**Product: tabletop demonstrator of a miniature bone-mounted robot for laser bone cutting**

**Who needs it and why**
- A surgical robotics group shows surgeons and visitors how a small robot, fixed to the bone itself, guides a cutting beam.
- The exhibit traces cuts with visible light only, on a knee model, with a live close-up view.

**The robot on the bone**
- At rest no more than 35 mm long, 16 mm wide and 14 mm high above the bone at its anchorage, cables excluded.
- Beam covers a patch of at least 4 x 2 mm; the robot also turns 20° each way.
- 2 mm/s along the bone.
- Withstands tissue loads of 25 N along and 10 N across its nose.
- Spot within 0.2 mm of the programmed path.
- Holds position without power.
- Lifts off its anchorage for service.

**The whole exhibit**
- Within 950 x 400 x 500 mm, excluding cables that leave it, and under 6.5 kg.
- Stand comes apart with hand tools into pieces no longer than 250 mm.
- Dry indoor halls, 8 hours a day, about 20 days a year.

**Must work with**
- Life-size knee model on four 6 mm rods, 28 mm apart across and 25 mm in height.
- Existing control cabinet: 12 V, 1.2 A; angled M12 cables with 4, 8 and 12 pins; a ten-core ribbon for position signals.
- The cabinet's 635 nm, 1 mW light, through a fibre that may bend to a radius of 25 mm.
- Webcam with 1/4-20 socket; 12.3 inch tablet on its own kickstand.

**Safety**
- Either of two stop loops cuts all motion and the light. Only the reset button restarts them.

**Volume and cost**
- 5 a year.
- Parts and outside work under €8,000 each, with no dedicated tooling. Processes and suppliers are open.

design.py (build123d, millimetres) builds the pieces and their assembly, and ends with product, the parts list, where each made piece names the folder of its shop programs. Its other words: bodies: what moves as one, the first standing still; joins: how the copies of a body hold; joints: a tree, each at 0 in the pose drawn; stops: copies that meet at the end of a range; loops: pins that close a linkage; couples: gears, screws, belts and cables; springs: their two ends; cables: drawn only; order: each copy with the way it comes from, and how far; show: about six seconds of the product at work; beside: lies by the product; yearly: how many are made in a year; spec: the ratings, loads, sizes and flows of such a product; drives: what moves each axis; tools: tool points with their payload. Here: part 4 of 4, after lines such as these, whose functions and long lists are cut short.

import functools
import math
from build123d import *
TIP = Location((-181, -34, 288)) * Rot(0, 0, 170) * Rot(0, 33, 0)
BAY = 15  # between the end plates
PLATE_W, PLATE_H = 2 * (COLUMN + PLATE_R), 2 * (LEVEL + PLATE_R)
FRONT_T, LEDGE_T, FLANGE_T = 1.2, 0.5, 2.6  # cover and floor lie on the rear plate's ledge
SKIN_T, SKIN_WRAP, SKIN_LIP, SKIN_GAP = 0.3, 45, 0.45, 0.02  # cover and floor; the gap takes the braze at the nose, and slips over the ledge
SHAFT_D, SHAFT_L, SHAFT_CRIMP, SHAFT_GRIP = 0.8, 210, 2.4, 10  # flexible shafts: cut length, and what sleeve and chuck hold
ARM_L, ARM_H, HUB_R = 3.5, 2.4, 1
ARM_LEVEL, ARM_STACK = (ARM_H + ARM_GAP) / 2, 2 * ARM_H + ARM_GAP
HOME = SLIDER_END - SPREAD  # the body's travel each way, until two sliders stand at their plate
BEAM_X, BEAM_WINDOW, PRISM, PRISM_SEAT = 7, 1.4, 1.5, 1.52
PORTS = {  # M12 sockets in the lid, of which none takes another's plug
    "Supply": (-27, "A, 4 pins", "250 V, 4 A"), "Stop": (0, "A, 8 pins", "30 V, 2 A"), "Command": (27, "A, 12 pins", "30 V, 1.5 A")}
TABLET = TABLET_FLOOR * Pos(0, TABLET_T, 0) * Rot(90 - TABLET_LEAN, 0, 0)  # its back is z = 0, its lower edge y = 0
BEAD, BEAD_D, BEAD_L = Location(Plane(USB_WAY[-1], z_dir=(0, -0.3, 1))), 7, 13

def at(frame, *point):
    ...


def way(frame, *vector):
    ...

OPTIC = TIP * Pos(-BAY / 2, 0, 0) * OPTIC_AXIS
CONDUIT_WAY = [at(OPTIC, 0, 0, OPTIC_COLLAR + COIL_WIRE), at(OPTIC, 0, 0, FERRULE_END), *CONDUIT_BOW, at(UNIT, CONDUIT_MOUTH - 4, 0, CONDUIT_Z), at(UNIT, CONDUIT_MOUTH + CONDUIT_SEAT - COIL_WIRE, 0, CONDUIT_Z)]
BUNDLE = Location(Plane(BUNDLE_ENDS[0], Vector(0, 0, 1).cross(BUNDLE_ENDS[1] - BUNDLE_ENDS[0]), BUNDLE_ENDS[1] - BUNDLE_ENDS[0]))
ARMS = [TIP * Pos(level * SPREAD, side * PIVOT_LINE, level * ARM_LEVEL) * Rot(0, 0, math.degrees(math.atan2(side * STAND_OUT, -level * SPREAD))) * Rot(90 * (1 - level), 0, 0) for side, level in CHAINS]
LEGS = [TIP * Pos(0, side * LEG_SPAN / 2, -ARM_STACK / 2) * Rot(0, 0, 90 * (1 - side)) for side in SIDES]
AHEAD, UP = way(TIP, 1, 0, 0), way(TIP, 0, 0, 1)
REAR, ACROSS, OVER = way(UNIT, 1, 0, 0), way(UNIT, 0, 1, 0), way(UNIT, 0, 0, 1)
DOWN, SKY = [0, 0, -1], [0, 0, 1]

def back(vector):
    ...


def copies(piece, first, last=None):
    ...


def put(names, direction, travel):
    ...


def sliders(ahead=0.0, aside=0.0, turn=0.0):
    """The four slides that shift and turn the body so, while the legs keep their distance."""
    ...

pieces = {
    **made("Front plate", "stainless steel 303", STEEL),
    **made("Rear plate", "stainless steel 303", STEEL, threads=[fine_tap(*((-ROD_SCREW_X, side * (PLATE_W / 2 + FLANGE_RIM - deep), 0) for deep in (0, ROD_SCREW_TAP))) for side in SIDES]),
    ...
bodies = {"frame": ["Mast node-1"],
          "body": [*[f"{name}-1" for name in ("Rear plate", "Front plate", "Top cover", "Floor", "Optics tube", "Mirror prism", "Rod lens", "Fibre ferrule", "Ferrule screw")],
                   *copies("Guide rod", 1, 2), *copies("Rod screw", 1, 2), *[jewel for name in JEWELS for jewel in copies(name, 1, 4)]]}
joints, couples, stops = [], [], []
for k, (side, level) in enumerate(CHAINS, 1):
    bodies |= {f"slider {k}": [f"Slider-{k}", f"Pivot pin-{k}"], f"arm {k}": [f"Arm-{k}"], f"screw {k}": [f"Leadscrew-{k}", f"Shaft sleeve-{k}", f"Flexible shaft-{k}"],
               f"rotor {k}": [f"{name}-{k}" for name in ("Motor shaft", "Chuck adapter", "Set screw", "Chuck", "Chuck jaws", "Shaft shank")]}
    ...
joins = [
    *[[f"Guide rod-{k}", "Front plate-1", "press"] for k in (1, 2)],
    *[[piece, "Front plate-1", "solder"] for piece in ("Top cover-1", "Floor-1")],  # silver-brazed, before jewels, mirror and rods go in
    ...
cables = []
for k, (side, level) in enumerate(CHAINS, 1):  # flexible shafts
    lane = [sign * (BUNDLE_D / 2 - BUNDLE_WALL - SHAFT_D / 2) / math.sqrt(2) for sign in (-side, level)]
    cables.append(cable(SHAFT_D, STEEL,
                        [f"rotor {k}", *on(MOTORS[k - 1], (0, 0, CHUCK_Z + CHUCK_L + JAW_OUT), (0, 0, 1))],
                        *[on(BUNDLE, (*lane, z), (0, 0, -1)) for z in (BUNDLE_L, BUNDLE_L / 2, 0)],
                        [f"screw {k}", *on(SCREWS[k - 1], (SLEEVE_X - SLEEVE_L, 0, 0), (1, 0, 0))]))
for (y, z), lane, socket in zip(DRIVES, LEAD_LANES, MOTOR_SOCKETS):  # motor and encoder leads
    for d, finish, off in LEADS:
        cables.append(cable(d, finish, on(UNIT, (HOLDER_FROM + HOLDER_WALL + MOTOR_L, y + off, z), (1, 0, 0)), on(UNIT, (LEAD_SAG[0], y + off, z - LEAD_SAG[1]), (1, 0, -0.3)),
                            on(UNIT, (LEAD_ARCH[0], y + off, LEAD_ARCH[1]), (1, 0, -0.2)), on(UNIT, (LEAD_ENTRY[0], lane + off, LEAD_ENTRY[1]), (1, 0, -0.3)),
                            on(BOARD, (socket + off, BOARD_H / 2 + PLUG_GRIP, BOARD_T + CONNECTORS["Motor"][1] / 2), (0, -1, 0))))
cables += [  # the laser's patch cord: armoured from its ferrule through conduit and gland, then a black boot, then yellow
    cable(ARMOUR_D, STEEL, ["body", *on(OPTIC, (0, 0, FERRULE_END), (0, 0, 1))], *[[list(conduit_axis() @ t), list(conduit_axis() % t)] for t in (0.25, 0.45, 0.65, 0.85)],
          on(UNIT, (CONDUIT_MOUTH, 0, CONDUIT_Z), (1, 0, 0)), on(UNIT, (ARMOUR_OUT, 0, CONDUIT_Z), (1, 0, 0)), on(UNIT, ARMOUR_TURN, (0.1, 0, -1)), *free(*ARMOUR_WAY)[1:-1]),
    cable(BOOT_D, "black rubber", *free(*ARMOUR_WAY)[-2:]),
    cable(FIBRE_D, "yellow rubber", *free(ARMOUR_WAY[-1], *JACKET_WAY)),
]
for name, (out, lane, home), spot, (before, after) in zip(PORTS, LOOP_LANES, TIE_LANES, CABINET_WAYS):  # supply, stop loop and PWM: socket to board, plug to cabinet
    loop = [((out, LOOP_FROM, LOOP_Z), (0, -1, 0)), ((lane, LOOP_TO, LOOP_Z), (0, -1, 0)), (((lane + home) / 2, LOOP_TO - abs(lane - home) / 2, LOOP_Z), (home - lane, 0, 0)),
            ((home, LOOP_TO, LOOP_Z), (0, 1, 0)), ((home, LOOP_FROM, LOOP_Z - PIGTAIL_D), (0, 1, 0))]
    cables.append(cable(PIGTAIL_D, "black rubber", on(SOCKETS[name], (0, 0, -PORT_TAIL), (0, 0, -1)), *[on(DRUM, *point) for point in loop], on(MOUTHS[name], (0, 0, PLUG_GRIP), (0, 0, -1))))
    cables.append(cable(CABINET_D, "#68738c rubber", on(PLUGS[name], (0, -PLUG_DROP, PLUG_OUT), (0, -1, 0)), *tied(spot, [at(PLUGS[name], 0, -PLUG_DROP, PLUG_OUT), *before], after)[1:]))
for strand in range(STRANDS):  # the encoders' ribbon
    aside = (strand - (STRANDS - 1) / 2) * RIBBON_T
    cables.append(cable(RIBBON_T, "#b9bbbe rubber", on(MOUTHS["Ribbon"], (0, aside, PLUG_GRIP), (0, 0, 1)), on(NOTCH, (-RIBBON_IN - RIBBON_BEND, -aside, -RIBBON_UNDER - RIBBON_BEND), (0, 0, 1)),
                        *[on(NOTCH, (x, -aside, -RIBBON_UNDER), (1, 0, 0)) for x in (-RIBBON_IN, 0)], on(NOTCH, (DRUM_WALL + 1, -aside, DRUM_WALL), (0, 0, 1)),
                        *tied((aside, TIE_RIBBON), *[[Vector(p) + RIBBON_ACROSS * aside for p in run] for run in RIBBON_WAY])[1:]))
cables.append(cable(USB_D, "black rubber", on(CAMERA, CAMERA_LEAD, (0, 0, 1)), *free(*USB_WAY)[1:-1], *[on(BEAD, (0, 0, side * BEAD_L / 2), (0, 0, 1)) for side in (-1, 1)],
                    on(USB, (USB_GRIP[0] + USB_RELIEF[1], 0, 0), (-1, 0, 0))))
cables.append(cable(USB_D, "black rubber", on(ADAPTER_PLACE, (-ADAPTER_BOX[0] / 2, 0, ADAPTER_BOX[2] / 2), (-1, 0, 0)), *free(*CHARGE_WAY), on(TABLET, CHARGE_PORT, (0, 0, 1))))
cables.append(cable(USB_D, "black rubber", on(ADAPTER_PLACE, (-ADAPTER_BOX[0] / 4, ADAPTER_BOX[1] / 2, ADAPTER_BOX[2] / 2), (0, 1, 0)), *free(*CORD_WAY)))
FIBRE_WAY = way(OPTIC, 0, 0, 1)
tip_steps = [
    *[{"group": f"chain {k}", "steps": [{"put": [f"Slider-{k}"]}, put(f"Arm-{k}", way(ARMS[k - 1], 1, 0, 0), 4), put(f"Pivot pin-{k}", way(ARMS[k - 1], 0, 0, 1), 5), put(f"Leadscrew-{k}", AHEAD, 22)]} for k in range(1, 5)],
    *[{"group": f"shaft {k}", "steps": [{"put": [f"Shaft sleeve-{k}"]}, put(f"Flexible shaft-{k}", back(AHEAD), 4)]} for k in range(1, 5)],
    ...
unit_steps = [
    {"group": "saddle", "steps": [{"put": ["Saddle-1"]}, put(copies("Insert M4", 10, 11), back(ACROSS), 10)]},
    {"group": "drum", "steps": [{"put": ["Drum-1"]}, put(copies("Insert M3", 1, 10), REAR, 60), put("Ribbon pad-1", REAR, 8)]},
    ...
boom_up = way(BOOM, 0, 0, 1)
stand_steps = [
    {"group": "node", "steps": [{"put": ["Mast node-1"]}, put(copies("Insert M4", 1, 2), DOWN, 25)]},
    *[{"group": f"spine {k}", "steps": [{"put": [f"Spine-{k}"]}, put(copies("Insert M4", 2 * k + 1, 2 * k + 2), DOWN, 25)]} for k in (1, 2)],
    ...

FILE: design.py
order = [
    *tip_steps, *unit_steps, *stand_steps,
    put("@knee", SKY, 30), {"put": ["Thumb screw-1"], "path": [[12, 0, 0], [0, 0, -30]]},
    put("@head", boom_up, 45), put("Head bolt-1", [0, -1, 0], 40), put("Head nut-1", [0, 1, 0], 12),
    put("@motor unit", SKY, 85), put("Washer-1", [-1, 0, 0], 10), put("Washer-2", [1, 0, 0], 10), put("Cross bolt-1", [-1, 0, 0], 65), put("Cross nut-1", [1, 0, 0], 15), put([f"{name} cable plug-1" for name in PORTS], REAR, 15),
    put("Drill guide-1", SKY, 20),  # laid aside once both anchor holes are drilled through it
    put("Bundling sleeve-1", way(BUNDLE, 0, 0, 1), 20),  # slid over the tip's four shafts while the tip lies on the knee
    put(copies("Shaft shank", 1, 4), back(REAR), SHAFT_GRIP + 2),  # with the shafts chucked, the sliders are homed and run to the middle, which sets the legs' span
    put("@tip", UP, 20), *[{"put": [resin], "in_place": "poured"} for resin in copies("Anchor resin", 1, 2)],  # the tip is taped on a 1.8 shim until the resin has set
    put(["Fibre ferrule-1", "Rod lens-1"], FIBRE_WAY, 10), put("Ferrule screw-1", way(OPTIC, 0, 1, 0), 4),
    {"put": ["Conduit-1"], "in_place": "threaded"},  # the focuser is fed through gland, holder and coil before it is plugged in
    put(["Tablet-1", "Tablet bezel-1", "Tablet display-1"], [0, -1, 0], 60), put("USB plug-1", way(TABLET, 1, 0, 0), 15), put("Mains adapter-1", SKY, 30),
    put("Ferrite bead-1", way(BEAD, 0, 0, -1), 15), {"put": ["Cable tie-1"], "in_place": "tied"},
]

CUTTING_PATH = [
    ((-HOME, 0, 0), 0.6), ((HOME, 0, 0), 1.2), ((-2, 0, 0), 0.6), ((2, 0, 0), 0.6),
    *[((2 * math.cos(math.radians(t)), math.sin(math.radians(t)), 0), 0.15) for t in range(30, 361, 30)],
    ((0, 0, 0), 0.4), *[((0, 0, turn), 0.12) for turn in (*range(5, 20, 5), *range(20, -20, -5), *range(-20, 1, 5))],
]

product = {
    "name": "Miniature bone-mounted parallel robot for laser osteotomy, demonstrator",
    "yearly": 5,
    "pieces": pieces,
    "bodies": bodies,
    "joins": joins,
    "joints": joints,
    "loops": [{"between": [f"arm {k}", "frame"], "at": at(ARMS[k - 1], ARM_L, 0, 0), "axis": UP} for k in (2, 3, 4)],
    "couples": couples,
    "stops": stops,
    "springs": [{"copy": "Conduit-1", "from": ["frame", CONDUIT_WAY[-1]], "to": ["body", CONDUIT_WAY[0]]}],  # its 0.9 N keeps it on its seats and is borne by the fibre's sheath; it bows aside as the tip moves
    # With the friction of thread, jewel and guide, all greased, 3.2 N mm gives 10 N. The motor could give 25 N, but the legs can't bear it:
    # the bridges' limit, 4 N mm, gives 12 N, or 48 N from all four against the tissue's 25. 600 rpm is 2 mm/s.
    "drives": [{"joint": f"slide {k}", "by": [f"Motor-{k}", f"Motor shaft-{k}"], "rated": 10, "peak": 12, "speed": 2} for k in range(1, 5)],
    "tools": [{"on": "Mirror prism-1", "at": at(TIP, BEAM_X, 0, -PLATE_H / 2 - SKIN_T), "payload_kg": 0.001}],
    "cables": cables,
    "order": order,
    "beside": ["Tablet-1", "Tablet bezel-1", "Tablet display-1", "Mains adapter-1", "Drill guide-1"],
    "show": [{"move": sliders(*pose), "seconds": seconds, "steady": True} for pose, seconds in CUTTING_PATH],
    "spec": {"grams": 5500, "volts": 12, "watts": 14,
             "loads": [{"on": "Leg-1", "newtons": 47, "way": AHEAD, "at": at(LEGS[0], 0, 0, ARM_STACK / 2)},  # a blocked move at the current limit
                       *[{"on": "Front plate-1", "newtons": newtons, "way": way(TIP, *push), "at": at(TIP, BAY / 2 + FRONT_T, 0, 0)} for newtons, push in ((25, (-1, 0, 0)), (10, (0, 1, 0)))]]},  # tissue against the tip
}
